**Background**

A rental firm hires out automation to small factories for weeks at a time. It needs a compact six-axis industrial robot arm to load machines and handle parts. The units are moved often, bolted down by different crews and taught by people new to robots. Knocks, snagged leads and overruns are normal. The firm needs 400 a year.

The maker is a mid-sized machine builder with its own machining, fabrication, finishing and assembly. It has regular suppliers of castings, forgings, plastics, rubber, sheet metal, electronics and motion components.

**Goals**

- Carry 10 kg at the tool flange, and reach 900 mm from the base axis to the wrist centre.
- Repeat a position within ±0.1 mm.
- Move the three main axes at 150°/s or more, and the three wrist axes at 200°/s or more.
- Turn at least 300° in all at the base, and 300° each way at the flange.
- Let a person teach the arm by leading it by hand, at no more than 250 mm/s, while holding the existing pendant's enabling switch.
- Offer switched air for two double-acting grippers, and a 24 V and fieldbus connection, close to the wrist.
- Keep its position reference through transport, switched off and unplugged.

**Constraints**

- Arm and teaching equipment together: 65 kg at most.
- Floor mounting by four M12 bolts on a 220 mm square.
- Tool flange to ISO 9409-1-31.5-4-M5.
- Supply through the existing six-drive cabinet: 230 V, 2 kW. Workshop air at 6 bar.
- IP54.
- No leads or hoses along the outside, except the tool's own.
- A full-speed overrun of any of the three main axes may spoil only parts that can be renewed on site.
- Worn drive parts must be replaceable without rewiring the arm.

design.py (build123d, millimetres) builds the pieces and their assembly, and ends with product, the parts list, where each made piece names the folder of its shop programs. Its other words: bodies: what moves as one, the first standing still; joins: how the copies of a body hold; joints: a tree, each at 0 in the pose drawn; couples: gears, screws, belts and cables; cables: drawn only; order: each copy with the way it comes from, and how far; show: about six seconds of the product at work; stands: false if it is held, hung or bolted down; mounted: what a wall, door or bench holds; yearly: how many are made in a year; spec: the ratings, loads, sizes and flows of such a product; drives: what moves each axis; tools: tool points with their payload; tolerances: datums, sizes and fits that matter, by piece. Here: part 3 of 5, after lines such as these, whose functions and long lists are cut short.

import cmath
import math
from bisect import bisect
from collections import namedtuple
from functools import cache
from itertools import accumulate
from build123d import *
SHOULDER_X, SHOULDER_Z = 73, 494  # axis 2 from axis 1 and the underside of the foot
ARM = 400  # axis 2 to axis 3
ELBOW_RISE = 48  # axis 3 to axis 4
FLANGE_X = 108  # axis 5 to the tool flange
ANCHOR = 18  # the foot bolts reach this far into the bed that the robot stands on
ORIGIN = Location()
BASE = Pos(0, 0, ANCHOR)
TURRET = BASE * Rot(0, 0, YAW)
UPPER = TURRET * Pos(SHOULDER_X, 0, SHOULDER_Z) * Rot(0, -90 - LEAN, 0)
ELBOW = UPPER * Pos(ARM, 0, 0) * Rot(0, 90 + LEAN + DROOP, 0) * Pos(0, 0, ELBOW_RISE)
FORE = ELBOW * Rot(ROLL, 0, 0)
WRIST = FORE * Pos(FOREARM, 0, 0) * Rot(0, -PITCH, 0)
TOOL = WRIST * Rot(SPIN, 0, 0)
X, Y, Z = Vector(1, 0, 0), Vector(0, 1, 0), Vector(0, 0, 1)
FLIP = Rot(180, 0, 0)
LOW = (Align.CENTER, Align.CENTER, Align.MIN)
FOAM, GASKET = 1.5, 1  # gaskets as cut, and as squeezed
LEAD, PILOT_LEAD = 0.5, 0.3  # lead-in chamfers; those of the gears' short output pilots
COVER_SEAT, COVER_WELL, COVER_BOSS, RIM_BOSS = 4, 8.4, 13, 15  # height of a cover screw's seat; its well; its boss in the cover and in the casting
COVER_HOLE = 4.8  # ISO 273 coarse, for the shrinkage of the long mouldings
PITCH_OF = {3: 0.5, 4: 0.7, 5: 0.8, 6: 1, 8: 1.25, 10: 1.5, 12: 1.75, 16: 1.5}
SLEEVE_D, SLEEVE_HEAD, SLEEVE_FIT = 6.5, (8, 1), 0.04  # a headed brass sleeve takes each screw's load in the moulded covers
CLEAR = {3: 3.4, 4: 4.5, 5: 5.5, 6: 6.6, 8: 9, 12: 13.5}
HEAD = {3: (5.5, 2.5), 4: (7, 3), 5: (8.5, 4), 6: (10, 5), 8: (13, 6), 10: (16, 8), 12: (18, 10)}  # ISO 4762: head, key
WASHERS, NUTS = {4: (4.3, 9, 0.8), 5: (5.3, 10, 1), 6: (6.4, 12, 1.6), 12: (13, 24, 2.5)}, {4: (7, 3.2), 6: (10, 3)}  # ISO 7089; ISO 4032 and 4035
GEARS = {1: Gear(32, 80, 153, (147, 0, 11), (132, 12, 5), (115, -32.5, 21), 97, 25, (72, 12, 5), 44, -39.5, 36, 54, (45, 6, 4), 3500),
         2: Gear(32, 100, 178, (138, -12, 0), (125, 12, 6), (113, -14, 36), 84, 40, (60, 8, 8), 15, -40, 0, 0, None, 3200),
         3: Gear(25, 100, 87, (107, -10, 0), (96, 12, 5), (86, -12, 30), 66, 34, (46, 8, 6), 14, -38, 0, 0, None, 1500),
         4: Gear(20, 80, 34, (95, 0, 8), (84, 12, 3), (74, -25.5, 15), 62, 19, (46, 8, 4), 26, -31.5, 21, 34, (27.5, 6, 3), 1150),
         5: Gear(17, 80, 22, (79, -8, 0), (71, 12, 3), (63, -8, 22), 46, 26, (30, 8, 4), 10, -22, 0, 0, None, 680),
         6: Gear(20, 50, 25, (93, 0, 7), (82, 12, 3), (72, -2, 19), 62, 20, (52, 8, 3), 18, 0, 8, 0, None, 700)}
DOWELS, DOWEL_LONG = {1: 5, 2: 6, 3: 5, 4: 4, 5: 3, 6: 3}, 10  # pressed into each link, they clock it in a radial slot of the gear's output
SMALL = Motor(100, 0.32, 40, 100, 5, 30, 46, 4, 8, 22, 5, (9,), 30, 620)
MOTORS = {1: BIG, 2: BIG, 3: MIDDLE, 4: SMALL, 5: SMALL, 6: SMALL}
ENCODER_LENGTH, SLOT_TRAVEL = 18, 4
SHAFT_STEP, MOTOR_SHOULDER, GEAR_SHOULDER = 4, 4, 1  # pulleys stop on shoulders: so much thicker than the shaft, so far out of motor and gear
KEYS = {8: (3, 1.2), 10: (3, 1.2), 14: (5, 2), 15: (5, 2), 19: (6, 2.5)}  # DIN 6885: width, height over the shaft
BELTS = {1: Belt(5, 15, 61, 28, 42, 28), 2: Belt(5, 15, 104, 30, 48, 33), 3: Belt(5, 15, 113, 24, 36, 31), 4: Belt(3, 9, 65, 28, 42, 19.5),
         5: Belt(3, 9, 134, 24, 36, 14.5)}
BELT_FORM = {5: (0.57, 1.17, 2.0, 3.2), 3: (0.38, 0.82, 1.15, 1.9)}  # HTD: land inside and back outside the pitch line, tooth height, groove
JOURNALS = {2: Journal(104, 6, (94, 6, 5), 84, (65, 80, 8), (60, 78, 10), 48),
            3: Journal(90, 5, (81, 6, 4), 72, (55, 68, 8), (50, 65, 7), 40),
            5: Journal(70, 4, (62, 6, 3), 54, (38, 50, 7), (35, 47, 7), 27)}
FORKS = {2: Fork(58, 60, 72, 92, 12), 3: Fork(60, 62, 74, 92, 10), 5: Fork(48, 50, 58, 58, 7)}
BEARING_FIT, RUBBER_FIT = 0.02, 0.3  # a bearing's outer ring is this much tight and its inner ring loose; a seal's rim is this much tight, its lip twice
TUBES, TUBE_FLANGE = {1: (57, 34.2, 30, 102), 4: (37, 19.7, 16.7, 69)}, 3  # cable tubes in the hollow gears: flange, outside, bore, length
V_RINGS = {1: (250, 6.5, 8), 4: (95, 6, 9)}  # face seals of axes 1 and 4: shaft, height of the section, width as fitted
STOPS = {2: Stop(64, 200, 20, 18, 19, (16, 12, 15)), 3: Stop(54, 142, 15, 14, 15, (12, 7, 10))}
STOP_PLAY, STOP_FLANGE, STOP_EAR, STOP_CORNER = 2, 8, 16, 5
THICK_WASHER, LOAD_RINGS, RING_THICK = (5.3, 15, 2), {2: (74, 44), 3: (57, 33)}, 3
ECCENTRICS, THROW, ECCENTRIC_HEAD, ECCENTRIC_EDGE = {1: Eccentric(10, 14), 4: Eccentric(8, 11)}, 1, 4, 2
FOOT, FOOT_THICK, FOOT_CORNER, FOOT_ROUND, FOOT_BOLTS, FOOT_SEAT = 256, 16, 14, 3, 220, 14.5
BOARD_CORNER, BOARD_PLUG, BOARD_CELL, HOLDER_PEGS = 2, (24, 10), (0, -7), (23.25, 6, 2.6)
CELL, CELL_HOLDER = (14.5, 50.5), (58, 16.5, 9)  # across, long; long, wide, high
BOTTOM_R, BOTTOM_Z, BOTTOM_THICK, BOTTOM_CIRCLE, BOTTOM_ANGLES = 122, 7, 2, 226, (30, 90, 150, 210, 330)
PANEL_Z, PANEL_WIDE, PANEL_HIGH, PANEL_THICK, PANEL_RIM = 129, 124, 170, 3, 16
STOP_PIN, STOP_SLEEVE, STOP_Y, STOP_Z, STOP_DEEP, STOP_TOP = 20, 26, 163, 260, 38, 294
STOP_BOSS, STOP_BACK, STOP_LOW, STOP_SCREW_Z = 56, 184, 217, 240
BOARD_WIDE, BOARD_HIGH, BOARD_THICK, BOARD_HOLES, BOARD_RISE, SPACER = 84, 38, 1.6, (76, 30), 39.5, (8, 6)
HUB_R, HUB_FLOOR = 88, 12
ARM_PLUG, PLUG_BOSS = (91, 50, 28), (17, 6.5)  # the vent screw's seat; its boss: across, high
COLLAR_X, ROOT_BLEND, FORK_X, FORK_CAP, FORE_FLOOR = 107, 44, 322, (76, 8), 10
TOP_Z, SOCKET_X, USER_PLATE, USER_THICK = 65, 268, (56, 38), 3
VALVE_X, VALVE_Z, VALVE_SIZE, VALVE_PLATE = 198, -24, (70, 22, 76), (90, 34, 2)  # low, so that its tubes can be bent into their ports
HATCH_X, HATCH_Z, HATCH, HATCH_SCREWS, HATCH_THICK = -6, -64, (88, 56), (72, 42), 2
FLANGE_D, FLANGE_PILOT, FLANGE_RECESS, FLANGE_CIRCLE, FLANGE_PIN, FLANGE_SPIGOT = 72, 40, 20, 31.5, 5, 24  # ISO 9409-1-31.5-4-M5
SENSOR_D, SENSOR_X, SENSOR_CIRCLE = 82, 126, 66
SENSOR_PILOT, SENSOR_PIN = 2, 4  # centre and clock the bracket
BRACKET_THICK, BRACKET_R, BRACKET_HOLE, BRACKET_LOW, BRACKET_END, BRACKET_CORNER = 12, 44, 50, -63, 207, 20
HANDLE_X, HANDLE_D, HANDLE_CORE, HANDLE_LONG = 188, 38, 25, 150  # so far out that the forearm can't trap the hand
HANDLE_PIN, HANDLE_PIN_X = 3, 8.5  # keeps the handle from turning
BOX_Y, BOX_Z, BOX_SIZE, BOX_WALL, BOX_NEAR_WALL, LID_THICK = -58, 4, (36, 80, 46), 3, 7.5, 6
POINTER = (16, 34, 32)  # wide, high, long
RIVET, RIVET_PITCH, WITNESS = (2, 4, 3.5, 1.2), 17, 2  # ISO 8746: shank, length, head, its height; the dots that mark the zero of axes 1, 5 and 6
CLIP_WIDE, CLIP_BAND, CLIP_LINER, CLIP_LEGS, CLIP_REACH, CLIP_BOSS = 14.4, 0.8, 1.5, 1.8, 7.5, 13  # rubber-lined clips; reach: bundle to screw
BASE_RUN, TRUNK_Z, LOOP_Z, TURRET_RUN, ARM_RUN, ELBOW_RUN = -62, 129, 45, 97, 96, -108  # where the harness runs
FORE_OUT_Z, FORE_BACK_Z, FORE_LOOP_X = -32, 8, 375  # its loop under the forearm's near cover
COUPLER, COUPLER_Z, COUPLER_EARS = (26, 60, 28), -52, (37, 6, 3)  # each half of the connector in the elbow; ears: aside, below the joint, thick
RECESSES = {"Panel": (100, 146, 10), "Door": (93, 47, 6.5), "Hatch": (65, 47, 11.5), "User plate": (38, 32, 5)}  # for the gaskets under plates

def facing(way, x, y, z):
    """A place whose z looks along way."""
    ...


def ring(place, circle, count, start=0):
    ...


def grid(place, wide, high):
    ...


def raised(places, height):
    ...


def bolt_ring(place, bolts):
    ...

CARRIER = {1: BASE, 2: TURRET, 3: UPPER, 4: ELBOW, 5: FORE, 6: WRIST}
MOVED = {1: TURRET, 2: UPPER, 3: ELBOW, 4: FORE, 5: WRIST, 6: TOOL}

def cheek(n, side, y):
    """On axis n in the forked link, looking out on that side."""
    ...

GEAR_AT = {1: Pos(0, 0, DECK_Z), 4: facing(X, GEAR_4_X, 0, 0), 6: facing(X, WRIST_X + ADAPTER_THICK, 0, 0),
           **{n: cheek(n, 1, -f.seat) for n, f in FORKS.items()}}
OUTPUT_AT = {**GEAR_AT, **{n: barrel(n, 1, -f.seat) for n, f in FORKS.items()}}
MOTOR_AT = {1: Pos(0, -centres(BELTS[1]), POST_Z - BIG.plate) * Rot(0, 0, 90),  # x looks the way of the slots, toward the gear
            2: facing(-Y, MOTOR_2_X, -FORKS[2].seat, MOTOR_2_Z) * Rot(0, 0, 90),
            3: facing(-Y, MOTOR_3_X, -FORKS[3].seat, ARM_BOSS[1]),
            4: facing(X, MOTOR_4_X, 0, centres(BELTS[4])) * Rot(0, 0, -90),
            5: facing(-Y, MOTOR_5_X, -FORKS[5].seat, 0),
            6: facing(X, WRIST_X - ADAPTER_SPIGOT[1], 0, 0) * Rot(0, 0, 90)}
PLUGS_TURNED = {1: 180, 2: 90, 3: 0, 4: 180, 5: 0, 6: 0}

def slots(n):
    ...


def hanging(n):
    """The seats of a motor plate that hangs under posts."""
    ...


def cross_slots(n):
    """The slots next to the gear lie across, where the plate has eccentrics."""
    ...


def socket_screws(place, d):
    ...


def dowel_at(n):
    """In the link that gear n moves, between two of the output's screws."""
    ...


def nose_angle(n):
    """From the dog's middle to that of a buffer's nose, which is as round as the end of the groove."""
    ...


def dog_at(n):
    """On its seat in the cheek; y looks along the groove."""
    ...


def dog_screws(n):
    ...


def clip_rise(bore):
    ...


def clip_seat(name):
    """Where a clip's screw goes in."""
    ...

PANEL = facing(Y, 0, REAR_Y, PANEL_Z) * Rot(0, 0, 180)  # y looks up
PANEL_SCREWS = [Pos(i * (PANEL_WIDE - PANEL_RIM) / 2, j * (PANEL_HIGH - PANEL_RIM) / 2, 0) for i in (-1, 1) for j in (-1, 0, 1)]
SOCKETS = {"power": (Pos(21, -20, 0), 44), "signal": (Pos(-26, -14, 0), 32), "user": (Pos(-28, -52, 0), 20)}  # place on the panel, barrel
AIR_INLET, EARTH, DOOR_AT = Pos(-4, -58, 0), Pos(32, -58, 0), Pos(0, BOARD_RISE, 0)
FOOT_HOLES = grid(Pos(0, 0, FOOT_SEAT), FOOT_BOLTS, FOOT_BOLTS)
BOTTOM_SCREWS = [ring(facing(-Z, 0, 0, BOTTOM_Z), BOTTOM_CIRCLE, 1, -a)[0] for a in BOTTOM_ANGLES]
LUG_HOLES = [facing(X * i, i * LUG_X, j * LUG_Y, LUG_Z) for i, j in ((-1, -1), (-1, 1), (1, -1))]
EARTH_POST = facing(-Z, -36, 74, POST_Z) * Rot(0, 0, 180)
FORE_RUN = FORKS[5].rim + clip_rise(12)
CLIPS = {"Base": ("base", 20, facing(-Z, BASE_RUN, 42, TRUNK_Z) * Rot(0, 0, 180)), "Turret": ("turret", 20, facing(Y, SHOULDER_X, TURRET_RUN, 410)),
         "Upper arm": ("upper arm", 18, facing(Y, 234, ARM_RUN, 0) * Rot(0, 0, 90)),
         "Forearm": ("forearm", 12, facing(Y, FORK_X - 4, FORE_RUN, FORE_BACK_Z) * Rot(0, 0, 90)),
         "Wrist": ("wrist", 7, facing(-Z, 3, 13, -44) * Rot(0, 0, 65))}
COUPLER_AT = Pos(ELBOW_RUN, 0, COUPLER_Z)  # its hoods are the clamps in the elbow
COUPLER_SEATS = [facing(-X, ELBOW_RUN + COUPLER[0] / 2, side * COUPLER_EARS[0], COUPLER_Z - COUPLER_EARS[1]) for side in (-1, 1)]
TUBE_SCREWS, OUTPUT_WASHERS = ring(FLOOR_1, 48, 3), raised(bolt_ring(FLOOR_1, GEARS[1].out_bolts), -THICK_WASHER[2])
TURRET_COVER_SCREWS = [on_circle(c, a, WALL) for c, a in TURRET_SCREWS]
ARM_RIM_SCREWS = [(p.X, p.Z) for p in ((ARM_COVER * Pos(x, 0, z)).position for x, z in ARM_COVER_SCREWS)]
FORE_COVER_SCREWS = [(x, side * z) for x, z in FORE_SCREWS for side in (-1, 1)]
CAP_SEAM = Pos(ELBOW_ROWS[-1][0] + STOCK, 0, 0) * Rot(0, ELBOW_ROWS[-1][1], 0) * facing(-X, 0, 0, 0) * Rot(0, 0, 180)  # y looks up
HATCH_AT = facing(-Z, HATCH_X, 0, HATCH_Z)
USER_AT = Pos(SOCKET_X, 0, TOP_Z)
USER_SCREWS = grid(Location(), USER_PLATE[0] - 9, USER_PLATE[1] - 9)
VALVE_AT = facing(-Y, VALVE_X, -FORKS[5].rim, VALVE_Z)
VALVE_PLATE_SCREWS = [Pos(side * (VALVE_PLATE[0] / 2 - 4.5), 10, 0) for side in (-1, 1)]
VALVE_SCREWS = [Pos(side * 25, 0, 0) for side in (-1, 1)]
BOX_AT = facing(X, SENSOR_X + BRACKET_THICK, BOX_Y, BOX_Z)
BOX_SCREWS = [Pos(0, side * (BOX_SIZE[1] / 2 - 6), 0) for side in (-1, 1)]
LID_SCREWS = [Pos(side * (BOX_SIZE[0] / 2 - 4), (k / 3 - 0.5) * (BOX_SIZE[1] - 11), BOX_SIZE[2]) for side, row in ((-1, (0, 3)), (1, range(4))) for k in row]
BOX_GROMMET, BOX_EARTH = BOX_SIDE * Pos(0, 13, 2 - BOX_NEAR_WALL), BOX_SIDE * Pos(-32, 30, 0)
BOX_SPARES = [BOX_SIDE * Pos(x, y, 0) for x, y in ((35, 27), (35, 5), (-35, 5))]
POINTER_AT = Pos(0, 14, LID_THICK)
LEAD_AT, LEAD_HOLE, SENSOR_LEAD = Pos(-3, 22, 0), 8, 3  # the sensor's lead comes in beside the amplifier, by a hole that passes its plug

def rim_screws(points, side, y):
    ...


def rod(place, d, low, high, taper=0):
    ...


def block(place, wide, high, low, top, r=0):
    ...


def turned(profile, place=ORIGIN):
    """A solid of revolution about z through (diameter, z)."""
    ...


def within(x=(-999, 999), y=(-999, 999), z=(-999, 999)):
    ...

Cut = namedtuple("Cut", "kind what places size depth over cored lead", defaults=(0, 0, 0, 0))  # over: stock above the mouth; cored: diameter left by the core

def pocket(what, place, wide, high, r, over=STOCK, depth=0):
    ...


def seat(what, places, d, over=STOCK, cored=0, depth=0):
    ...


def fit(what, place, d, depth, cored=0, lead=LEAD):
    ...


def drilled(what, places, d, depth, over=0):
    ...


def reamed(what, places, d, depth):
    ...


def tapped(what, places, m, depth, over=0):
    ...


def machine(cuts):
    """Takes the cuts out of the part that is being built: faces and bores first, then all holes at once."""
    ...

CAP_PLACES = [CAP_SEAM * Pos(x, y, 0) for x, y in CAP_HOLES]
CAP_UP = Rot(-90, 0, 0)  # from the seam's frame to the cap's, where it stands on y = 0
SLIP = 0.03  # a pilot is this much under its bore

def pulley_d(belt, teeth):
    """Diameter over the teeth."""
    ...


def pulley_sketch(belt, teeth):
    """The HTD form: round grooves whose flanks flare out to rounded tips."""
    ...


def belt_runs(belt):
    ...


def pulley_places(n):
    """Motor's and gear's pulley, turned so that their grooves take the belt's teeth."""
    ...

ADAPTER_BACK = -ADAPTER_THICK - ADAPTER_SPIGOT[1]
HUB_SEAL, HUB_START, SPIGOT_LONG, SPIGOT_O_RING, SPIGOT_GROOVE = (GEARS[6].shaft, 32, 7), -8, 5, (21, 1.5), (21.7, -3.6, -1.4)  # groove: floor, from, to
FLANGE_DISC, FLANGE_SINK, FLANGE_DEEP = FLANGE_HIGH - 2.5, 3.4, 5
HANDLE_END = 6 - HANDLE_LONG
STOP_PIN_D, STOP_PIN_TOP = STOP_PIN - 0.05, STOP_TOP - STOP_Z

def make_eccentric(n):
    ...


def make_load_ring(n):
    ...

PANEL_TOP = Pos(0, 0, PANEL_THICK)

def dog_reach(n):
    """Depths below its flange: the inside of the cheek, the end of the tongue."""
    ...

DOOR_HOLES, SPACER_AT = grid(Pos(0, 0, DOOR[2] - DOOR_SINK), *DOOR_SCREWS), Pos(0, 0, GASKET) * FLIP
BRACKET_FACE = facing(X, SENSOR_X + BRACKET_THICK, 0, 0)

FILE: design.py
BRACKET_FAR, BRACKET_SINK, HANDLE_SINK = BOX_Y - BOX_SIZE[0] / 2, 5.5, 6.5
BRACKET_SCREWS = ring(BRACKET_FACE * Pos(0, 0, -BRACKET_SINK), SENSOR_CIRCLE, 4)
HANDLE_SEAT = Pos(HANDLE_X, 0, BRACKET_LOW + BRACKET_THICK - HANDLE_SINK)
HANDLE_PIN_AT = Pos(HANDLE_X + HANDLE_PIN_X, 0, BRACKET_LOW) * FLIP
BOX_HOLES = [BOX_AT * p * Pos(0, 0, -BRACKET_THICK) * FLIP for p in BOX_SCREWS]
SENSOR_FACE = facing(-X, SENSOR_X, 0, 0)
SENSOR_PIN_AT = ring(SENSOR_FACE, SENSOR_CIRCLE, 1, 45)[0]
BRACKET_CUTS = [fit("opening", SENSOR_FACE, BRACKET_HOLE, BRACKET_THICK + 1), reamed("pin of the sensor", [SENSOR_PIN_AT], SENSOR_PIN, 5.5),
                drilled("spare", [BRACKET_FACE * Pos(29, -38, 0)], 4, BRACKET_THICK + 1),
                Cut("sink", "seats of the sensor screws", BRACKET_SCREWS, 10, 0, BRACKET_SINK),
                drilled("sensor screws", BRACKET_SCREWS, CLEAR[5], BRACKET_THICK),
                drilled("box screws", [BOX_AT * p for p in BOX_SCREWS], CLEAR[5], BRACKET_THICK + 1),
                drilled("sensor lead", [BOX_AT * LEAD_AT], LEAD_HOLE, BRACKET_THICK + 1),
                Cut("sink", "seat of the handle screw", [HANDLE_SEAT], 11, 0, HANDLE_SINK), drilled("handle screw", [HANDLE_SEAT], CLEAR[6], BRACKET_THICK),
                reamed("pin of the handle", [HANDLE_PIN_AT], HANDLE_PIN, 5.5)]
BRACKET_FOOT = [(BRACKET_END - BRACKET_CORNER, BRACKET_R), (BRACKET_END, BRACKET_R - BRACKET_CORNER), (BRACKET_END, BRACKET_CORNER - BRACKET_R),
                (BRACKET_END - BRACKET_CORNER, -BRACKET_R), (SENSOR_X, -BRACKET_R)]
BRACKET_NOTCH = BOX_Z - BOX_SIZE[1] / 2


def make_tool_bracket():
    with BuildPart() as bracket:
        with BuildSketch(Plane.YZ.offset(SENSOR_X)) as face:
            Polygon((BRACKET_R, BRACKET_LOW), (BRACKET_R, BRACKET_R), (BRACKET_FAR, BRACKET_R), (BRACKET_FAR, BRACKET_NOTCH), (-BRACKET_R, BRACKET_NOTCH),
                    (-BRACKET_R, BRACKET_LOW), align=None)
            fillet(face.vertices().sort_by_distance((BRACKET_R, BRACKET_R))[0], BRACKET_R - 4)
            fillet(face.vertices().sort_by_distance((-BRACKET_R, BRACKET_NOTCH))[0], 9)
        extrude(amount=BRACKET_THICK)
        with BuildSketch(Plane.XY.offset(BRACKET_LOW)):
            Polygon((SENSOR_X, BRACKET_R), *BRACKET_FOOT, align=None)
        extrude(amount=BRACKET_THICK, dir=Z)
        machine(BRACKET_CUTS)
    return bracket.part


SMALL_GROMMET = (8, 12, 16, 2, 2)  # bore, hole, rim, panel, thickness of the rim
BOX_CUTS = [pocket("room", Pos((BOX_WALL - BOX_NEAR_WALL) / 2, 0, BOX_WALL), BOX_SIZE[0] - BOX_WALL - BOX_NEAR_WALL, BOX_SIZE[1] - 22, 6.5,
                   BOX_SIZE[2] - BOX_WALL),
            tapped("lid", LID_SCREWS, 3, 9), drilled("sensor lead", [LEAD_AT * FLIP], LEAD_HOLE, BOX_WALL + 1),
            tapped("bracket", [p * FLIP for p in BOX_SCREWS], 5, 11),
            seat("seat of the grommet", [BOX_GROMMET], SMALL_GROMMET[2] + 2, BOX_NEAR_WALL - SMALL_GROMMET[3]),
            drilled("cable grommet", [BOX_GROMMET], SMALL_GROMMET[1], BOX_WALL + 1), tapped("earth", [BOX_EARTH], 5, 10), tapped("spare", BOX_SPARES, 4, 6)]
LID_HOLES, POINTER_SCREWS = [p * Pos(0, 0, LID_THICK - 3.3 - BOX_SIZE[2]) for p in LID_SCREWS], [Pos(0, side * 9, 0) for side in (-1, 1)]
LID_CUTS = [Cut("sink", "seats of the screws", LID_HOLES, 6, 0, 3.3), drilled("screws", LID_HOLES, CLEAR[3], LID_THICK),
            drilled("pointer screws", [POINTER_AT * p for p in POINTER_SCREWS], CLEAR[3], LID_THICK + 1)]
POINTER_CUTS = [tapped("lid", [p * FLIP for p in POINTER_SCREWS], 3, 8)]
POINTER_TAPER = 4


def make_amplifier_box():
    with BuildPart() as box:
        Box(*BOX_SIZE, align=LOW)
        machine(BOX_CUTS)
    return box.part


def make_box_lid():
    with BuildPart() as lid:
        Box(*BOX_SIZE[:2], LID_THICK, align=LOW)
        machine(LID_CUTS)
    return lid.part


def pointer_outline():
    _, high, long = POINTER
    return [(-high / 2, 0), (high / 2, 0), (high / 2, long), (POINTER_TAPER - high / 2, long)]


def make_pointer():
    with BuildPart() as pointer:
        with BuildSketch(Plane.YZ):
            Polygon(*pointer_outline(), align=None)
        extrude(amount=POINTER[0] / 2, both=True)
        machine(POINTER_CUTS)
    return pointer.part


# ================================================================ bought parts
def hexagon(across, low, high):
    return Solid.extrude(Face(Wire.make_polygon([(across / math.sqrt(3) * math.cos(k * math.pi / 3), across / math.sqrt(3) * math.sin(k * math.pi / 3), low)
                                                 for k in range(6)])), Z * (high - low))


def lathe(profile, plus=(), minus=()):
    """A round bought part from its profile, with what stands on it and its holes."""
    with BuildPart() as part:
        add([turned([p for k, p in enumerate(profile) if p != profile[k - 1]]), *plus])
        if minus:
            add(minus, mode=Mode.SUBTRACT)
    return part.part


@cache
def make_cap_screw(m, length):
    head, key = HEAD[m]
    return lathe([(0, -length), (0.8 * m, -length), (m, 0.1 * m - length), (m, 0), (head, 0), (head, 0.9 * m), (0.9 * head, m), (0, m)],
                 minus=[hexagon(key, 0.45 * m, m + 1)])


@cache
def make_set_screw(m, length):
    return lathe([(0, -length), (0.7 * m, -length), (m, 0.15 * m - length), (m, 0), (0, 0)], minus=[hexagon(m / 2, -2, 1)])


@cache
def make_disc(d, high):
    return lathe([(0, 0), (d, 0), (d, high), (0, high)])


@cache
def make_plain_ring(bore, outside, thick):
    return lathe([(bore, 0), (outside, 0), (outside, thick), (bore, thick)])


def make_washer(m):
    return make_plain_ring(*WASHERS[m])


@cache
def make_cover_sleeve():
    """Stands on the casting."""
    (head, thick), top = SLEEVE_HEAD, GASKET + COVER_SEAT
    return lathe([(COVER_HOLE, 0), (SLEEVE_D - 0.4, 0), (SLEEVE_D, 0.6), (SLEEVE_D, top - thick), (head, top - thick), (head, top), (COVER_HOLE, top)])


def make_nut(m):
    across, high = NUTS[m]
    return lathe([(m, 0), (across - 1, 0), (across - 1, high), (m, high)], [hexagon(across, 0, high)], [rod(ORIGIN, m, -1, high + 1)])


def gear_inside(g):
    """Pitch diameter of the teeth, their zone from and to, underside of the output ring, plane of the crossed rollers."""
    low = g.body[1] + (6 if g.shaft_z else 3)
    under = g.out_z - 1.5 * g.out_bolts[2] - 4
    return round(g.size * 2.54, 1), low, low + round(0.35 * g.size), under, (g.out_z + under) / 2 - 2


def gear_flange_seat(n):
    """Where the heads of the flange's screws bear; on gear 5 they are sunk."""
    _, low, high = GEARS[n].flange
    return Pos(0, 0, high) if high else Pos(0, 0, low + 3.2 * (n == 5)) * FLIP


GREASE_PLUG = Rot(0, 0, -60) * facing(X, GEARS[6].flange[0] / 2, 0, GEARS[6].flange[2] / 2)


def make_gear_housing(n):
    g = GEARS[n]
    (flange, f0, f1), (body, b0, b1), (teeth, low, high, _, rollers) = g.flange, g.body, gear_inside(g)
    hole, room = (g.shaft + SHAFT_STEP * (n in FORKS) if g.shaft_z else teeth) + 0.6, g.out + 0.6
    holes = [turned([(0, -20), (CLEAR[g.bolts[2]], -20), (CLEAR[g.bolts[2]], 0), (HEAD[g.bolts[2]][0] + 0.5, 0), (HEAD[g.bolts[2]][0] + 0.5, 4), (0, 4)], p)
             for p in bolt_ring(gear_flange_seat(n), g.bolts)]
    return lathe([(hole, b0), (body, b0), (body, f0), (flange, f0), (flange, f1), (body, f1), (body, b1 - LEAD), (body - 2 * LEAD, b1), (room, b1),
                  (room, rollers + 2), (room + 4, rollers), (room, rollers - 2),
                  (room, high), (teeth + 0.6, high), (teeth + 0.6, low - 1), (hole, low - 1)], minus=holes + [rod(GREASE_PLUG, 4, -7, 1)] * (n == 6))


def out_holes(g):
    return bolt_ring(Pos(0, 0, g.out_z), g.out_bolts), 1.5 * g.out_bolts[2] + 2


def make_gear_output(n):
    """The inner ring of the output bearing, with the flexspline's cup."""
    g = GEARS[n]
    (teeth, low, _, under, rollers), (places, deep) = gear_inside(g), out_holes(g)
    centre = FLANGE_SPIGOT if n == 6 else g.shaft + 0.6 if g.bore else 0
    slot = block(Pos(g.out_bolts[0] / 2, 0, g.out_z), DOWELS[n] + 1, DOWELS[n] + 0.02, -DOWEL_LONG / 2 - 0.5, 1, DOWELS[n] / 2)
    mouth = [(centre, g.out_z - 0.6), (centre + 0.6, g.out_z)] if n == 6 else [(centre, g.out_z)]
    return lathe([*mouth, (g.out - 2 * PILOT_LEAD, g.out_z), (g.out, g.out_z - PILOT_LEAD), (g.out, rollers + 1.9), (g.out + 3.8, rollers),
                  (g.out, rollers - 1.9), (g.out, under), (teeth, under), (teeth, low), (teeth - 1.2, low),
                  (teeth - 1.2, under), (centre, under)], minus=[slot, *(rod(p, g.out_bolts[2], -deep, 1) for p in places)])


def key(d, low, high, headroom=0):
    return within((0, d / 2 + KEYS[d][1] + headroom), (-KEYS[d][0] / 2, KEYS[d][0] / 2), (low, high))


def in_holes(g):
    return bolt_ring(Pos(0, 0, g.shaft_z) * FLIP, g.in_bolts), g.in_bolts[2] + 2.2


HUB_END, SHAFT_TAP = 2, 8  # the hub of gear 6 is drawn onto the motor's shaft by a screw in its end


def make_gear_input(n):
    """The wave generator, on a keyed shaft, a hollow shaft or a hub."""
    g = GEARS[n]
    teeth, low, high, _, _ = gear_inside(g)
    cam = [(g.shaft, low), (teeth - 1.8, low), (teeth - 1.8, high), (g.shaft, high)]
    if g.in_end:
        places, deep = in_holes(g)
        return lathe([(g.bore, g.shaft_z), (g.in_end, g.shaft_z), (g.in_end, g.body[1] - 0.4), (g.shaft, g.body[1] - 0.4), *cam, (g.shaft, g.out_z - 1),
                      (g.bore, g.out_z - 1)], minus=[rod(p, g.in_bolts[2], -deep, 1) for p in places])
    if g.bore:
        end = ADAPTER_BACK + SMALL.shaft_z
        return lathe([(g.bore, HUB_START), (g.shaft - 1.5, HUB_START), (g.shaft, HUB_START + 2), *cam, (g.shaft, end + HUB_END), (CLEAR[3], end + HUB_END),
                      (CLEAR[3], end), (g.bore, end)], minus=[key(g.bore, HUB_START - 1, end, 0.3)])
    shoulder, thick = g.body[1] - GEAR_SHOULDER, g.shaft + SHAFT_STEP
    return lathe([(0, g.shaft_z), (g.shaft - 1, g.shaft_z), (g.shaft, g.shaft_z + LEAD), (g.shaft, shoulder), (thick, shoulder), (thick, low), *cam[1:],
                  (0, high)], [key(g.shaft, g.shaft_z + 1, shoulder - 1)])


def motor_body(m, low, high, bore):
    """A length of the motor's frame, fluted at the corners for its screws."""
    flutes = [block(p * Pos(10, 0, 0), 21 + HEAD[m.screw][0], HEAD[m.screw][0] + 1, low - 1, high + 1, HEAD[m.screw][0] / 2)
              for p in ring(ORIGIN, m.circle, 4, 45)]
    return block(ORIGIN, m.frame, m.frame, low, high).cut(*flutes, rod(ORIGIN, bore, low - 1, high + 1))


def brake_z(m):
    return ENCODER_LENGTH - m.length, ENCODER_LENGTH - 0.75 * m.length


@cache
def make_motor_stator(m):
    end = brake_z(m)[1]
    with BuildPart() as stator:
        add([block(ORIGIN, m.frame, m.frame, -m.flange, 0, 0.07 * m.frame), rod(ORIGIN, m.pilot, 0, 2.5), motor_body(m, end, -m.flange, m.shaft + 0.4)])
        add([rod(ORIGIN, m.shaft + SHAFT_STEP + 0.4, -m.flange - 5, 3), rod(ORIGIN, 0.58 * m.frame + 0.6, end + 4, -m.flange - 4),
             *(rod(p, CLEAR[m.screw], -m.flange - 1, 1) for p in ring(ORIGIN, m.circle, 4, 45))], mode=Mode.SUBTRACT)
    return stator.part


@cache
def make_motor_brake(m):
    low, high = brake_z(m)
    with BuildPart() as brake:
        add(motor_body(m, low, high, m.shaft + 0.4))
        add(rod(ORIGIN, 0.7 * m.frame + 0.6, (low + high) / 2 - 2.3, (low + high) / 2 + 2.3), mode=Mode.SUBTRACT)
    return brake.part


def plug_at(m, side):
    return facing(-X, -m.frame / 2, side * 0.16 * m.frame, ENCODER_LENGTH - m.length - 7)


@cache
def make_motor_encoder(m):
    """The encoder's cap, with the keyed plugs for power and brake and for the encoder."""
    top, d = ENCODER_LENGTH - m.length, 0.62 * m.frame
    return lathe([(0, -m.length), (d - 4, -m.length), (d, 2 - m.length), (d, top), (m.shaft + 0.4, top), (m.shaft + 0.4, top - 8.3), (0, top - 8.3)],
                 [block(plug_at(m, side), 0.26 * m.frame, 14, -0.38 * m.frame, 0) for side in (-1, 1)])

@cache
def make_motor_rotor(m):
    (low, high), magnets, disc = brake_z(m), 0.58 * m.frame, 0.7 * m.frame
    middle = (low + high) / 2
    return lathe([(0, low - 8), (m.shaft, low - 8), (m.shaft, middle - 2), (disc, middle - 2), (disc, middle + 2), (m.shaft, middle + 2), (m.shaft, high + 4.3),
                  (magnets, high + 4.3), (magnets, -m.flange - 4.3),
                  (m.shaft + SHAFT_STEP, -m.flange - 4.3), (m.shaft + SHAFT_STEP, MOTOR_SHOULDER), (m.shaft, MOTOR_SHOULDER), (m.shaft, m.shaft_z - LEAD),
                  (m.shaft - 1, m.shaft_z), (0, m.shaft_z)], [key(m.shaft, 11, m.shaft_z - 1)],
                 [rod(ORIGIN, 3, m.shaft_z - SHAFT_TAP, m.shaft_z + 1)] * (m == SMALL))


def set_screw_at(belt, bore):
    """The set screw's top, its thread and length: in the hub, or between the teeth of a small pulley."""
    m, length, z = (5, 6, -belt.width / 2 - 6.5) if belt.pitch == 5 else (3, 5, 0)
    return facing(Y, 0, bore / 2 + length, z), m, length


def make_pulley(n, k):
    """The motor's pulley has flanges; the gear's has none, so that the belt slides on. The hub stops on the shaft's shoulder."""
    belt, bore = BELTS[n], (MOTORS, GEARS)[k][n].shaft
    teeth, shoulder = ((belt.small, MOTOR_SHOULDER), (belt.large, GEAR_SHOULDER - GEARS[n].body[1]))[k]
    half, (screw, m, length), sketch = belt.width / 2 + 1, set_screw_at(belt, bore), pulley_sketch(belt, teeth)
    with BuildPart() as pulley:
        extrude(sketch, amount=half, both=True)
        add(rod(ORIGIN, 33 if belt.pitch == 5 else 16, shoulder - belt.plane, 0))
        if k == 0:
            add([rod(side, pulley_d(belt, teeth) + 4.4, half, half + 0.3 * belt.pitch) for side in (ORIGIN, FLIP)])
        add([rod(ORIGIN, bore, -40, 40), key(bore, -40, 40, 0.3), rod(screw, m, -length - 2, 20)], mode=Mode.SUBTRACT)
    return pulley.part


def make_belt(belt):
    (r1, r2, span, a, run), (land, back, tooth, groove) = belt_runs(belt), BELT_FORM[belt.pitch]

    def spot(s, h):
        """s along the pitch line, clockwise from the top of the small pulley, and h outside it."""
        for centre, r, start, arc in ((span, r2, math.pi / 2 - a, math.pi - 2 * a), (0, r1, a - math.pi / 2, math.pi + 2 * a)):
            if s < run + r * arc or not centre:
                p = centre + (r + h + 1j * max(run - s, 0)) * cmath.exp(1j * (start - max(s - run, 0) / r))
                return Vector(p.real, p.imag, -belt.width / 2)
            s -= run + r * arc

    form = [(-0.44 * groove, 0), (-0.27 * groove, 0.85 * tooth), (0.27 * groove, 0.85 * tooth), (0.44 * groove, 0)]
    inside = Wire.make_polygon([spot((k + 0.5) * belt.pitch + u, -land - h) for k in range(belt.teeth) for u, h in form])
    marks = [spot(s, back) for s in accumulate([0, run, *[r2 * (math.pi / 2 - a)] * 2, run, r1 * (math.pi / 2 + a)])]
    outside = Wire([Edge.make_line(*marks[:2]), Edge.make_three_point_arc(*marks[1:4]), Edge.make_line(*marks[3:5]),
                    Edge.make_three_point_arc(*marks[4:], marks[0])])
    with BuildPart() as part:
        extrude(Face(outside, [inside]), amount=belt.width, dir=Z)
    return part.part


def make_bearing_ring(n, outer):
    """The inner ring is drawn with its balls."""
    bore, outside, wide = JOURNALS[n].bearing
    middle, ball = (bore + outside) / 2, (outside - bore) / 4
    if outer:
        return lathe([(outside, 0), (outside, wide), (middle + 0.4, wide), (middle + 0.4, wide / 2 + ball / 2), (middle + ball + 0.4, wide / 2),
                      (middle + 0.4, wide / 2 - ball / 2), (middle + 0.4, 0)])
    return lathe([(bore, 0), (middle, 0), (middle, wide / 2 - ball / 2), (middle + ball, wide / 2), (middle, wide / 2 + ball / 2), (middle, wide),
                  (bore, wide)])


def make_shaft_seal(bore, outside, wide):
    rim, lip = outside + RUBBER_FIT, bore - 2 * RUBBER_FIT
    return lathe([(rim, 0), (rim, -wide), (outside - 3, -wide), (outside - 3, -1.5), (bore + 4, -1.5), (bore + 3, 2 - wide), (lip, 2 - wide), (lip, 3 - wide),
                  (bore + 1.5, 0)])


def make_v_ring(n):
    """Drawn as it sits, stretched on its seat, with its lip drawn into the face that it runs on."""
    shaft, high, wide = V_RINGS[n]
    bore, lip = shaft - RUBBER_FIT, wide + RUBBER_FIT
    return lathe([(bore, 0), (shaft + 1.4 * high, 0), (shaft + 1.4 * high, 0.55 * wide), (shaft + 0.6 * high, 0.6 * wide), (shaft + 2 * high, lip - 0.8),
                  (shaft + 1.8 * high, lip), (bore, 0.7 * wide)])


def make_stop_sleeve():
    return lathe([(STOP_PIN_D, 0), (STOP_SLEEVE, 0), (STOP_SLEEVE, STOP_PIN_TOP - 2), (STOP_PIN_D, STOP_PIN_TOP - 2)])


@cache
def make_rivet():
    d, long, head, high = RIVET
    with BuildPart() as rivet:
        with BuildSketch(Plane.XZ):
            with BuildLine():
                TangentArc((0, high), (head / 2, 0), tangent=(1, 0))
                Polyline((head / 2, 0), (d / 2, 0), (d / 2, 0.6 - long), (0.4 * d, -long), (0, -long), (0, high))
            make_face()
        revolve(axis=Axis.Z)
    return rivet.part


def make_sealing_cap(d, wide):
    return lathe([(0, 0), (d + RUBBER_FIT, 0), (d + RUBBER_FIT, -wide), (d - 4, -wide), (d - 4, -2), (0, -2)])


@cache
def make_grommet(bore, groove, outside, wall, rim):
    """The panel lies below z = 0."""
    with BuildPart() as grommet:
        with Locations((0, 0, rim / 2), (0, 0, -wall - rim / 2)):
            Cylinder(outside / 2, rim)
        fillet(grommet.edges(), 0.4 * rim)
        with Locations((0, 0, -wall / 2)):
            Cylinder(groove / 2, wall)
            Cylinder(bore / 2, wall + 2 * rim, mode=Mode.SUBTRACT)
        fillet(grommet.edges().filter_by(GeomType.CIRCLE).filter_by(lambda e: abs(e.radius - bore / 2) < 0.01), 0.2 * rim)
    return grommet.part


SOCKET_FLANGE, SOCKET_BACK, SOCKET_THREAD = 3, 10, 6
SOCKET_REAR = Pos(0, 0, -SOCKET_BACK) * FLIP  # each socket is a feed-through, and takes the harness's plug here
SOCKET_CORD, SOCKET_GROOVE = {44: 1.5, 32: 1.5, 20: 1}, 0.75  # the O-ring under each flange, and its groove's share of the cord


@cache
def make_socket(d):
    top, cord = SOCKET_FLANGE + 0.6 * d, SOCKET_CORD[d]
    inside, outside, deep = d + 0.8, d + 0.8 + 2.8 * cord, SOCKET_GROOVE * cord
    groove = turned([(inside, -1), (outside, -1), (outside, deep), (inside, deep)])
    return lathe([(0, -SOCKET_BACK), (d, -SOCKET_BACK), (d, top), (d - 3, top), (d - 3, top - 7), (0, top - 7)],
                 [block(ORIGIN, d + 8, d + 8, 0, SOCKET_FLANGE, 3)],
                 [groove, rod(SOCKET_REAR, d - 4, -SOCKET_THREAD - 1, 1), *(rod(p, CLEAR[3], -1, 4) for p in socket_screws(ORIGIN, d))])


def inner_plug(place, d):
    return place * SOCKET_REAR * make_plug(d - 0.5, d / 2, d - 4, SOCKET_THREAD)


def coupler_hood():
    with BuildPart() as hood:
        add(block(ORIGIN, *COUPLER[:2], 0, COUPLER[2], 4))
        chamfer(hood.edges().group_by(Axis.Z)[-1], 3)
    return hood.part


def make_harness_socket():
    seats = [COUPLER_AT.inverse() * p for p in COUPLER_SEATS]
    with BuildPart() as socket:
        add(coupler_hood().moved(FLIP))
        add(block(seats[0] * Pos(COUPLER_EARS[0], 0, 0), 2 * COUPLER_EARS[0] + 12, 12, 0, COUPLER_EARS[2], 5))
        add([rod(p, CLEAR[5], -1, COUPLER_EARS[2] + 1) for p in seats], mode=Mode.SUBTRACT)
    return socket.part


def make_harness_plug():
    with BuildPart() as plug:
        add(coupler_hood())
        with Locations(*((0, side * (COUPLER[1] / 2 + 1), 3) for side in (-1, 1))):
            Box(8, 2, 22)  # latches
    return plug.part


PLUG_LOW, PLUG_AXIS, PLUG_NECK, PLUG_END, TOOL_CABLE_D = 6.5, 27, 16, 37, 8


def make_elbow_plug():
    with BuildPart() as plug:
        add(turned([(20, PLUG_LOW), (23, PLUG_LOW), (25, PLUG_LOW + 1), (25, 14), (23, 15), (23, 17), (24.5, 18), (24.5, 20), (21, 21), (21, PLUG_AXIS + 5),
                    (17, PLUG_AXIS + 9.5), (8, PLUG_AXIS + 11), (0, PLUG_AXIS + 11), (0, 15), (20, 15)]))
        add(rod(facing(X, 0, 0, PLUG_AXIS), 18, 0, PLUG_NECK))
    return plug.part


def make_plug_nut():
    return lathe([(0, PLUG_NECK), (20, PLUG_NECK), (20, PLUG_END - 4), (14, PLUG_END), (0, PLUG_END)], [hexagon(21, PLUG_NECK, PLUG_END - 6)],
                 [rod(ORIGIN, TOOL_CABLE_D + 0.2, 0, PLUG_END + 1)])


FITTING_THREAD, FITTING_BARB = 6, 13


@cache
def make_air_fitting():
    return lathe([(2, -FITTING_BARB), (3, -FITTING_BARB), (3, -FITTING_THREAD), (6, -FITTING_THREAD), (6, 0), (10, 0), (10, 16), (7, 16), (7, 17), (9.5, 17),
                  (9.5, 19), (4, 19), (4, 6), (2, 6)], [hexagon(10.5, 0, 8).cut(rod(ORIGIN, 6, -1, 9))])


def make_lamp_body():
    return lathe([(0, -10), (13, -10), (13, -6), (16, -6), (16, 0), (26, 0), (25, 3.5), (0, 3.5)])


def make_lamp_lens():
    with BuildPart() as lens:
        with Locations((0, 0, 3.5)):
            Cylinder(9.5, 12, align=LOW)
        fillet(lens.edges().sort_by(Axis.Z)[-1], 8.5)
    return lens.part


VALVE_PLUG, VALVE_INLET = Pos(0, 0, -VALVE_SIZE[2] - 6) * FLIP, Pos(24, 0, -VALVE_SIZE[2]) * FLIP  # both look at the near window


def make_valve_block():
    wide, high, deep = VALVE_SIZE
    with BuildPart() as valves:
        add([block(ORIGIN, wide, high, -deep, 0, 2), block(VALVE_PLUG, 12, 7, -6, 0)])
        add([within((-0.6, 0.6), (-99, 4 - high / 2), (-99, -10)), within(y=(-99, 2 - high / 2), z=(-36, -35)), *(rod(p, 3, -6, 1) for p in VALVE_SCREWS)],
            mode=Mode.SUBTRACT)
    return valves.part


UNDERCUT = 0.75


@cache
def make_spacer(m=3, across=5.5):
    (high, thread), core = SPACER, m - 1.3 * PITCH_OF[m]
    with BuildPart() as spacer:
        Cylinder(0.59 * across, high, align=LOW)
        chamfer(spacer.edges().filter_by(GeomType.CIRCLE), 0.08 * across)
        with BuildSketch():
            RegularPolygon(across / 2, 6, major_radius=False, rotation=30)
        extrude(amount=high, mode=Mode.INTERSECT)
        add(rod(ORIGIN, m, high - 2 * m, high), mode=Mode.SUBTRACT)
        add(turned([(0, 0), (core, 0), (core, -UNDERCUT), (m, -UNDERCUT), (m, 0.3 - thread), (m - 0.6, -thread), (0, -thread)]))
    return spacer.part


TERMINAL_THICK, WASHER_THICK = 0.8, 0.5


def make_ring_terminal():
    return lathe([(4.3, 0), (8, 0), (8, TERMINAL_THICK), (4.3, TERMINAL_THICK)],
                 [within((-2, 2), (3, 9), (0, TERMINAL_THICK)), within((-2, 2), (8, 15), (0, 4))])


def make_lock_washer():
    return lathe([(4.3, 0), (8, 0), (8, WASHER_THICK), (4.3, WASHER_THICK)], minus=[block(p, 1.6, 0.4, -1, 1) for p in ring(ORIGIN, 8, 11)])


def make_battery_cell():
    """Drawn as one with its holder, whose pegs stand in the board."""
    (d, long), (x, y, peg) = CELL, HOLDER_PEGS
    with BuildPart() as cell:
        add([block(ORIGIN, *CELL_HOLDER[:2], 0, CELL_HOLDER[2], 1), rod(facing(X, 0, 0, d / 2 + 1), d, -long / 2, long / 2),
             *(rod(Pos(side * x, -side * y, 0), peg - 0.1, -BOARD_THICK, 1) for side in (-1, 1))])
    return cell.part


@cache
def make_clip(bore):
    """About its bundle, with band and liner as one."""
    rise, reach = clip_rise(bore), bore / 2 + CLIP_REACH
    with BuildPart() as clip:
        with BuildSketch(Plane.XZ):
            Circle(rise)
        extrude(amount=CLIP_WIDE / 2, both=True)
        with BuildSketch(Plane.XY.offset(-rise)) as legs:
            Rectangle(reach + 6, 12, align=(Align.MIN, Align.CENTER))
            fillet(legs.vertices().group_by(Axis.X)[-1], 4.8)
            with Locations((reach, 0)):
                Circle(2.65, mode=Mode.SUBTRACT)
        extrude(amount=CLIP_LEGS)
        add(rod(facing(Y, 0, 0, 0), bore, -CLIP_WIDE, CLIP_WIDE), mode=Mode.SUBTRACT)
    return clip.part


@cache
def make_cable_tie(bundle):
    bore, r = bundle + 0.1, bundle / 2
    return lathe([(bore, -1.8), (bundle + 2, -1.8), (bundle + 2, 1.8), (bore, 1.8)], [within((-4, 4), (-r - 5, -r - 0.6), (-2.5, 2.5))])


def make_o_ring(bore, cord):
    with BuildPart() as o_ring:
        Torus((bore + cord) / 2, cord / 2)
    return o_ring.part


SENSOR_THICK, SENSOR_SEAT = SENSOR_X - FLANGE_X, 6
SENSOR_AT = facing(X, FLANGE_X, 0, 0)
SENSOR_SCREWS, SENSOR_TAPS = ring(Pos(0, 0, SENSOR_SEAT), FLANGE_CIRCLE, 4, 45), ring(Pos(0, 0, SENSOR_THICK), SENSOR_CIRCLE, 4)


def make_force_sensor():
    holes = [turned([(0, -9), (CLEAR[5], -9), (CLEAR[5], 0), (9.5, 0), (9.5, 20), (0, 20)], p) for p in SENSOR_SCREWS]
    return lathe([(16, 0), (FLANGE_PILOT, 0), (FLANGE_PILOT, -2.2), (SENSOR_D - 2, -2.2), (SENSOR_D, -1.2), (SENSOR_D, 9.5), (SENSOR_D - 1, 10),
                  (SENSOR_D, 10.5), (SENSOR_D, SENSOR_THICK), (BRACKET_HOLE - SLIP, SENSOR_THICK), (BRACKET_HOLE - SLIP, SENSOR_THICK + SENSOR_PILOT),
                  (16, SENSOR_THICK + SENSOR_PILOT)],
                 minus=[*holes, block(SENSOR_AT.inverse() * SENSOR_PIN_AT, SENSOR_PIN + 1, SENSOR_PIN + 0.02, -1, 5.5, SENSOR_PIN / 2),
                        block(Pos(0, FLANGE_CIRCLE / 2, 0), FLANGE_PIN, FLANGE_PIN + 2, -1, 6, 2), *(rod(p, 5, -8, 1) for p in SENSOR_TAPS)])


def make_foam_grip():
    return lathe([(HANDLE_CORE, 0), (HANDLE_D, 0), (HANDLE_D, 2 - HANDLE_LONG), (HANDLE_D - 4, -HANDLE_LONG), (0, -HANDLE_LONG), (0, HANDLE_END),
                  (HANDLE_CORE, HANDLE_END)])


AMPLIFIER, AMPLIFIER_AT = (16, 40, 20), BOX_AT * Pos(-6, -5, BOX_WALL)
AMPLIFIER_SOCKET, SENSOR_PLUG = Pos(0, 0, AMPLIFIER[2]), (7, 7, 6, 4)  # plug: diameter, height, thread, its length


def make_amplifier():
    with BuildPart() as part:
        Box(*AMPLIFIER, align=LOW)
        with Locations(AMPLIFIER_SOCKET):
            Hole(SENSOR_PLUG[2] / 2, SENSOR_PLUG[3] + 1)
    return part.part


@cache
def make_plug(d, high, thread, long):
    """A straight plug, on the face of its socket."""
    return lathe([(0, -long), (thread, -long), (thread, 0), (d, 0), (d, high - 0.1 * d), (0.8 * d, high), (0, high)])


def make_sensor_bush():
    """Its slit along one side, to go round the lead, is not drawn."""
    rim = LEAD_HOLE + RUBBER_FIT
    return lathe([(SENSOR_LEAD, 1.5), (LEAD_HOLE + 3, 1.5), (LEAD_HOLE + 3, 0), (rim, 0), (rim, -7), (LEAD_HOLE - 1, -8), (SENSOR_LEAD, -8)])


# ================================================================ screws: thread, length, body, places in the product
# Black screws are class 12.9, as are the zinc-flaked ones of gear 6's flange; the other bright ones are stainless. All are set with thread locker,
# but those in the covers have a nylon patch, and earth screws go in dry
# The screws of gears, journals, stops and foot are tightened to 1.5 (M3), 2.8 (M4), 9 (M5), 13 (M6), 30 (M8) and 90 N m (M12), all others to half of that
FRAMES = {"base": BASE, "turret": TURRET, "upper arm": UPPER, "elbow": ELBOW, "forearm": FORE, "wrist": WRIST, "flange": TOOL}
LINKS = list(FRAMES)
SCREWS = {}


def screws(name, m, length, body, places, height=0, frame=None):
    SCREWS[name] = m, length, body, [(frame or FRAMES[body]) * p for p in raised(places, height)]


def rotor_at(n):
    """A motor's rotor, turned to its pulley's keyway."""
    return CARRIER[n] * (pulley_places(n)[0] * Pos(0, 0, -BELTS[n].plane) if n in BELTS else MOTOR_AT[n])


def input_at(n):
    """A gear's input, turned to its pulley."""
    if n not in BELTS:
        return rotor_at(n) * Pos(0, 0, -ADAPTER_BACK)
    pulley = pulley_places(n)[1]
    return CARRIER[n] * pulley * Pos(0, 0, (pulley.inverse() * GEAR_AT[n]).position.Z) * (FLIP if n in FORKS else ORIGIN)


def plate_seats(n):
    """Where the screws stand on a motor plate's slots: those with washers, and those with eccentrics."""
    seats = raised(slots(n) if n in FORKS else hanging(n), MOTORS[n].plate)
    plain = len(seats) - len(cross_slots(n))
    return seats[:plain], seats[plain:]


def eccentrics(n):
    """At half their throw, with their spigots away from the motor."""
    return [CARRIER[n] * p * Rot(0, 0, turn) * Pos(0, -THROW, 0) * make_eccentric(n) for p, turn in zip(plate_seats(n)[1], (180, 0))]


def journal_at(n, depth=0):
    return CARRIER[n] * cheek(n, 1, FORKS[n].seat - depth)


for n, (flange_screw, output_screw) in {1: (20, 20), 2: (25, 25), 3: (20, 20), 4: (16, 16), 5: (12, 12), 6: (25, 10)}.items():
    g, m, carrier, moved = GEARS[n], MOTORS[n], LINKS[n - 1], LINKS[n]
    web = {1: HUB_FLOOR, 4: FORE_FLOOR, 6: FLANGE_DISC - FLANGE_SINK}.get(n) or FORKS[n].web
    screws(f"Gear {n} flange screw", g.bolts[2], flange_screw, carrier, bolt_ring(GEAR_AT[n] * gear_flange_seat(n), g.bolts))
    screws(f"Gear {n} output screw", g.out_bolts[2], output_screw, moved, bolt_ring(OUTPUT_AT[n], g.out_bolts), g.out_z + web + RING_THICK * (n in LOAD_RINGS))
    screws(f"Motor {n} screw", m.screw, m.flange + m.plate, carrier, ring(MOTOR_AT[n] * FLIP, m.circle, 4, 45), m.flange)
    if n in BELTS:
        plain, set_by = plate_seats(n)
        if plain:
            screws(f"Motor {n} plate screw", m.screw, 4 * m.screw - 4, carrier, plain, WASHERS[m.screw][2])
        if set_by:
            screws(f"Motor {n} eccentric screw", m.screw, {6: 25, 4: 16}[m.screw], carrier, set_by, ECCENTRIC_HEAD)
    if n in FORKS:
        j = JOURNALS[n]
        screws(f"Journal {n} screw", j.bolts[2], 16 if n < 5 else 10, carrier, bolt_ring(cheek(n, 1, FORKS[n].seat), j.bolts), j.thick)
    if n in STOPS:
        screws(f"Axis {n} stop screw", 6, 20, carrier, [dog_at(n) * p for p in dog_screws(n)], STOP_FLANGE)
    if n in TUBES:
        screws(f"Gear {n} pulley screw", g.in_bolts[2], 2 * g.in_bolts[2] + 2, f"gear {n} input", in_holes(g)[0], g.in_bolts[2] + 1, input_at(n))
screws("Cable tube 1 screw", 3, 8, "turret", TUBE_SCREWS, TUBE_FLANGE)
for name, (link, _, _) in CLIPS.items():
    screws(f"{name} clip screw", 5, 10, link, [clip_seat(name)], CLIP_LEGS)
for side, word in ((1, "Near"), (-1, "Far")):
    for link, points, n in (("turret", TURRET_COVER_SCREWS, 2), ("upper arm", ARM_RIM_SCREWS, 3), ("forearm", FORE_COVER_SCREWS, 5)):
        screws(f"{word} {link} cover screw", 4, 12, link, rim_screws(points, side, FORKS[n].rim), GASKET + COVER_SEAT)
for word, (place, d) in SOCKETS.items():
    screws(f"{word.capitalize()} socket screw", 3, 6, "base", socket_screws(PANEL * PANEL_TOP * place, d), SOCKET_FLANGE)
DOOR_PLACE = PANEL * PANEL_TOP * DOOR_AT
BOARD_PLACE, EARTH_PLACE = DOOR_PLACE * SPACER_AT * Pos(0, 0, SPACER[0]), PANEL * EARTH * FLIP * Rot(0, 0, 90)
FORE_SOCKET, LID_AT = USER_AT * Pos(0, 0, USER_THICK), BOX_AT * Pos(0, 0, BOX_SIZE[2])
screws("Foot bolt", 12, round(FOOT_SEAT + WASHERS[12][2] + ANCHOR), "base", FOOT_HOLES, WASHERS[12][2])
screws("Left lug screw", 6, 16, "base", LUG_HOLES[:2], 6)
screws("Right lug screw", 6, 16, "base", LUG_HOLES[2:], 6)
screws("Bottom plate screw", 4, 8, "base", BOTTOM_SCREWS, BOTTOM_THICK)  # the plate is bedded on sealant
screws("Panel screw", 4, 10, "base", [PANEL * p for p in PANEL_SCREWS], PANEL_THICK)
screws("Door screw", 3, 10, "base", [DOOR_PLACE * p for p in DOOR_HOLES])
screws("Board screw", 3, 6, "base", grid(BOARD_PLACE, *BOARD_HOLES), BOARD_THICK)
# Each earth terminal lies on a toothed washer and bare metal: the panel is zinc plated, the post's face is masked.
# The stud takes the works' earth outside
EARTH_STACK, EARTH_STUD = WASHER_THICK + TERMINAL_THICK + WASHERS[4][2], PANEL * PANEL_TOP * EARTH
screws("Earth screw", 4, 16, "base", [EARTH_PLACE], EARTH_STACK)
screws("Base earth screw", 4, 10, "base", [EARTH_POST], EARTH_STACK)
screws("Harness socket screw", 5, 10, "elbow", COUPLER_SEATS, COUPLER_EARS[2])
screws("Vent screw", 4, 8, "upper arm", [facing(Y, *ARM_PLUG)])
screws("Cap screw", 4, 12, "elbow", CAP_PLACES, GASKET + COVER_SEAT)
screws("Valve screw", 3, 6, "forearm", [VALVE_AT * p for p in VALVE_SCREWS], VALVE_PLATE[2])
screws("Valve plate screw", 3, 8, "forearm", [VALVE_AT * p for p in VALVE_PLATE_SCREWS], VALVE_PLATE[2])
screws("User plate screw", 3, 8, "forearm", [USER_AT * p for p in USER_SCREWS], USER_THICK)
screws("Forearm socket screw", 3, 6, "forearm", socket_screws(FORE_SOCKET, SOCKETS["user"][1]), SOCKET_FLANGE)
screws("Wrist cover screw", 3, 8, "wrist", grid(HATCH_AT, *HATCH_SCREWS), HATCH_THICK)
screws("Grease plug screw", 4, 6, "wrist", [GEAR_AT[6] * GREASE_PLUG])
screws("Wave generator screw", 3, 8, "motor 6 rotor", [ORIGIN], SMALL.shaft_z + HUB_END, rotor_at(6))
screws("Sensor screw", 5, 12, "flange", [SENSOR_AT * p for p in SENSOR_SCREWS])
screws("Bracket screw", 5, 12, "flange", BRACKET_SCREWS)
screws("Handle screw", 6, 16, "flange", [HANDLE_SEAT])
screws("Box screw", 5, 20, "flange", BOX_HOLES)
screws("Box earth screw", 5, 8, "flange", [BOX_AT * BOX_EARTH])
screws("Lid screw", 3, 10, "flange", [LID_AT * p for p in LID_HOLES])
screws("Pointer screw", 3, 12, "flange", [LID_AT * POINTER_AT * p * FLIP for p in POINTER_SCREWS], LID_THICK)


def screw_set(name):
    m, length, _, places = SCREWS[name]
    return [p * make_cap_screw(m, length) for p in places]


SLEEVED = {"Near turret cover-1": "Near turret cover screw", "Far turret cover-1": "Far turret cover screw", "Upper arm cover-1": "Near upper arm cover screw",
           "Upper arm cover-2": "Far upper arm cover screw", "Elbow cap-1": "Cap screw"}
SLEEVES = [(cover, SCREWS[name][2], p) for cover, name in SLEEVED.items() for p in raised(SCREWS[name][3], -GASKET - COVER_SEAT)]


def pulley_at(n, k):
    return CARRIER[n] * pulley_places(n)[k]


def pulley_screw(n, k):
    place, m, length = set_screw_at(BELTS[n], (MOTORS, GEARS)[k][n].shaft)
    return pulley_at(n, k) * place, m, length


def set_screw(n, k):
    place, m, length = pulley_screw(n, k)
    return place * make_set_screw(m, length)


def dowel(n):
    return MOVED[n] * dowel_at(n) * Pos(0, 0, -DOWEL_LONG / 2) * make_disc(DOWELS[n], DOWEL_LONG)


def load_ring(n):
    return MOVED[n] * OUTPUT_AT[n] * Pos(0, 0, GEARS[n].out_z + FORKS[n].web) * make_load_ring(n)


def buffers_at(n):
    """Against the tongue and under the key, with their noses on the middle line of the groove."""
    s = STOPS[n]
    middle = Pos(s.radius * (math.cos(math.radians(nose_angle(n))) - 1), 0, -dog_reach(n)[0] - s.buffer[2])
    return [CARRIER[n] * dog_at(n) * middle * Rot(0, 0, turn) * Pos(0, s.tongue / 2, 0) for turn in (0, 180)]


def clip(name):
    link, bore, place = CLIPS[name]
    return FRAMES[link] * place * make_clip(bore)


def socket_ring(place, d):
    cord = SOCKET_CORD[d]
    return place * Pos(0, 0, (SOCKET_GROOVE - 0.5) * cord) * make_o_ring(d + 1, cord)


LEAD_MOUTH = BOX_AT * LEAD_AT * Pos(0, 0, -BRACKET_THICK) * FLIP
CAP_AT = ELBOW * CAP_SEAM * CAP_UP.inverse()
GASKET_AT = {name: place * Pos(0, 0, -GASKET) * Rot(90, 0, 0)
             for name, place in zip(RECESSES, (BASE * PANEL, BASE * DOOR_PLACE * FLIP, WRIST * HATCH_AT, FORE * USER_AT))}
TIE_OFF = 5.5  # from a panel to the tie beside its grommet
STOP_SET_SCREW = BASE * facing(Y, 0, STOP_Y + STOP_PIN_D / 2 + 10, STOP_SCREW_Z)
ZERO_ON = {1: "turret", 2: "upper arm", 3: "elbow", 4: "elbow", 5: "forearm"}


def corner(body, x, y, z, r=None):
    return body, (FRAMES[body] * Pos(x, y, z)).position, r


def end_at(body, place, out):
    """The last two corners of a cable that runs square into this place."""
    return [(body, (FRAMES[body] * place * Pos(0, 0, h)).position, None) for h in (out, 0)]


# A bundle: its corners; its middle at each, which shifts as leads leave it; and the two ways across it at its start
Trunk = namedtuple("Trunk", "corners middles across")
ARM_TRUNK = Trunk([corner("base", BASE_RUN, 70, TRUNK_Z), corner("base", BASE_RUN, 0, TRUNK_Z, 30), corner("base", BASE_RUN, 0, LOOP_Z, 30),
                   corner("base", 0, 0, LOOP_Z, 30), corner("turret", 0, 0, 294, 32), corner("turret", 72, 16, 298, 32),
                   corner("turret", SHOULDER_X, TURRET_RUN, 368, 32), corner("turret", SHOULDER_X, TURRET_RUN, SHOULDER_Z, 30),
                   corner("upper arm", 0, 5, 0, 30), corner("upper arm", 100, 5, 0, 40), corner("upper arm", 183, ARM_RUN, 0, 40),
                   corner("upper arm", ARM, ARM_RUN, 0, 26), corner("elbow", 0, 0, -ELBOW_RISE, 25), corner("elbow", ELBOW_RUN, 0, -126, 23),
                   corner("elbow", ELBOW_RUN, 0, COUPLER_Z - COUPLER[2])], [4] * 8 + [3] * 4 + [1.5] * 3, [-X, -Z])
WRIST_TRUNK = Trunk([corner("elbow", ELBOW_RUN, 0, COUPLER_Z + COUPLER[2]), corner("elbow", ELBOW_RUN, 0, 0, 22), corner("forearm", 145, 0, 0, 30),
                     corner("forearm", 178, FORE_RUN, FORE_OUT_Z, 30), corner("forearm", FORE_LOOP_X, FORE_RUN, FORE_OUT_Z, 19.5),
                     corner("forearm", FORE_LOOP_X, FORE_RUN, FORE_BACK_Z, 19.5), corner("forearm", 298, FORE_RUN, FORE_BACK_Z)], [0] * 7,
                    [(ELBOW * Pos(way)).position - ELBOW.position for way in (X, Y)])
SHOULDER_CORNER, ELBOW_CORNER = 7, 11  # of the arm's trunk, before which the leads of motors 2 and 3 leave it


def strand(trunk, slot, last=None, short=0):
    """The corners of the cable that lies at slot in the bundle, to its end or until it is short of corner last."""
    across, corners, last = trunk.across, [], last or len(trunk.corners) - 1
    ways = [(b[1] - a[1]).normalized() for a, b in zip(trunk.corners, trunk.corners[1:])]
    for k, (body, p, radius) in enumerate(trunk.corners[:last + 1]):
        aside = across[0] * (slot[0] - trunk.middles[k]) + across[1] * slot[1]
        if radius and k < last:
            come, go = ways[k - 1], ways[k]
            inward, mitre = (go - come * go.dot(come)).normalized(), (come + go).normalized()
            corners.append((body, p + aside - come * (aside.dot(mitre) / come.dot(mitre)), radius - aside.dot(inward)))
            across = [v.rotate(Axis((0, 0, 0), come.cross(go)), come.get_angle(go)) for v in across]
        else:
            corners.append((body, p + aside - ways[k - 1] * short * (k == last), None))
    return corners


def plug_end(place, d, x=0, y=0):
    """Where a lead leaves the plug behind a socket."""
    return place * Pos(x, y, 0) * SOCKET_REAR * Pos(0, 0, d / 2)


def to_panel(socket, x, y, out):
    place, d = SOCKETS[socket]
    return end_at("base", plug_end(PANEL * PANEL_TOP * place, d, x, y), out)


def to_motor(n, side, out):
    return end_at(LINKS[n - 1], MOTOR_AT[n] * Rot(0, 0, PLUGS_TURNED[n]) * plug_at(MOTORS[n], side), out)


def cable(d, finish, corners):
    """A cable along these corners, each rounded."""
    ways = [(b[1] - a[1]).normalized() for a, b in zip(corners, corners[1:])]
    through = [(*corners[0][:2], ways[0])]
    for (body, p, r), come, go in zip(corners[1:], ways, ways[1:]):
        reach = (r or 3.4 * d) * math.tan(math.radians(come.get_angle(go)) / 2)
        through += [(body, p - come * reach, come), (body, p + go * reach, go)] if reach > 0.8 else []
    return {"d": d, "finish": finish, "through": [[body, [round(v, 2) for v in p], [round(v, 4) for v in way]]
                                                  for body, p, way in [*through, (*corners[-1][:2], ways[-1])]]}

def lead(d, finish, socket, slot, last=None, short=0, tail=()):
    """From its plug behind the panel along the arm's trunk, to the connector in the elbow or to what it feeds."""
    start = to_panel(socket, slot[0] - ARM_TRUNK.middles[0], -slot[1], 22)[::-1]
    return cable(d, finish, [*start, *strand(ARM_TRUNK, slot, last, short), *tail])


def wrist_leads(d, finish, socket, slot, tail):
    """A lead to the connector in the elbow, and the one that goes on from there through axis 4."""
    return [lead(d, finish, socket, slot), cable(d, finish, [*strand(WRIST_TRUNK, slot), *tail])]


def elbow_leads(d, finish, socket, slot, y, tail):
    """The same for what lies in the elbow itself."""
    top = COUPLER_AT * Pos(0, y, COUPLER[2])
    return [lead(d, finish, socket, slot), cable(d, finish, [*end_at("elbow", top, 18)[::-1], *tail])]


def tied_at(places, cable):
    """The cable, made fast at these places on its straight runs."""
    points = cable["through"]
    for p in (place.position for place in places):
        detour = lambda a, b: (p - a).length + (b - p).length - (b - a).length
        k = min(range(1, len(points)), key=lambda k: detour(Vector(points[k - 1][1]), Vector(points[k][1])))
        points.insert(k, [points[k][0], [round(v, 2) for v in p], points[k][2]])
    return cable
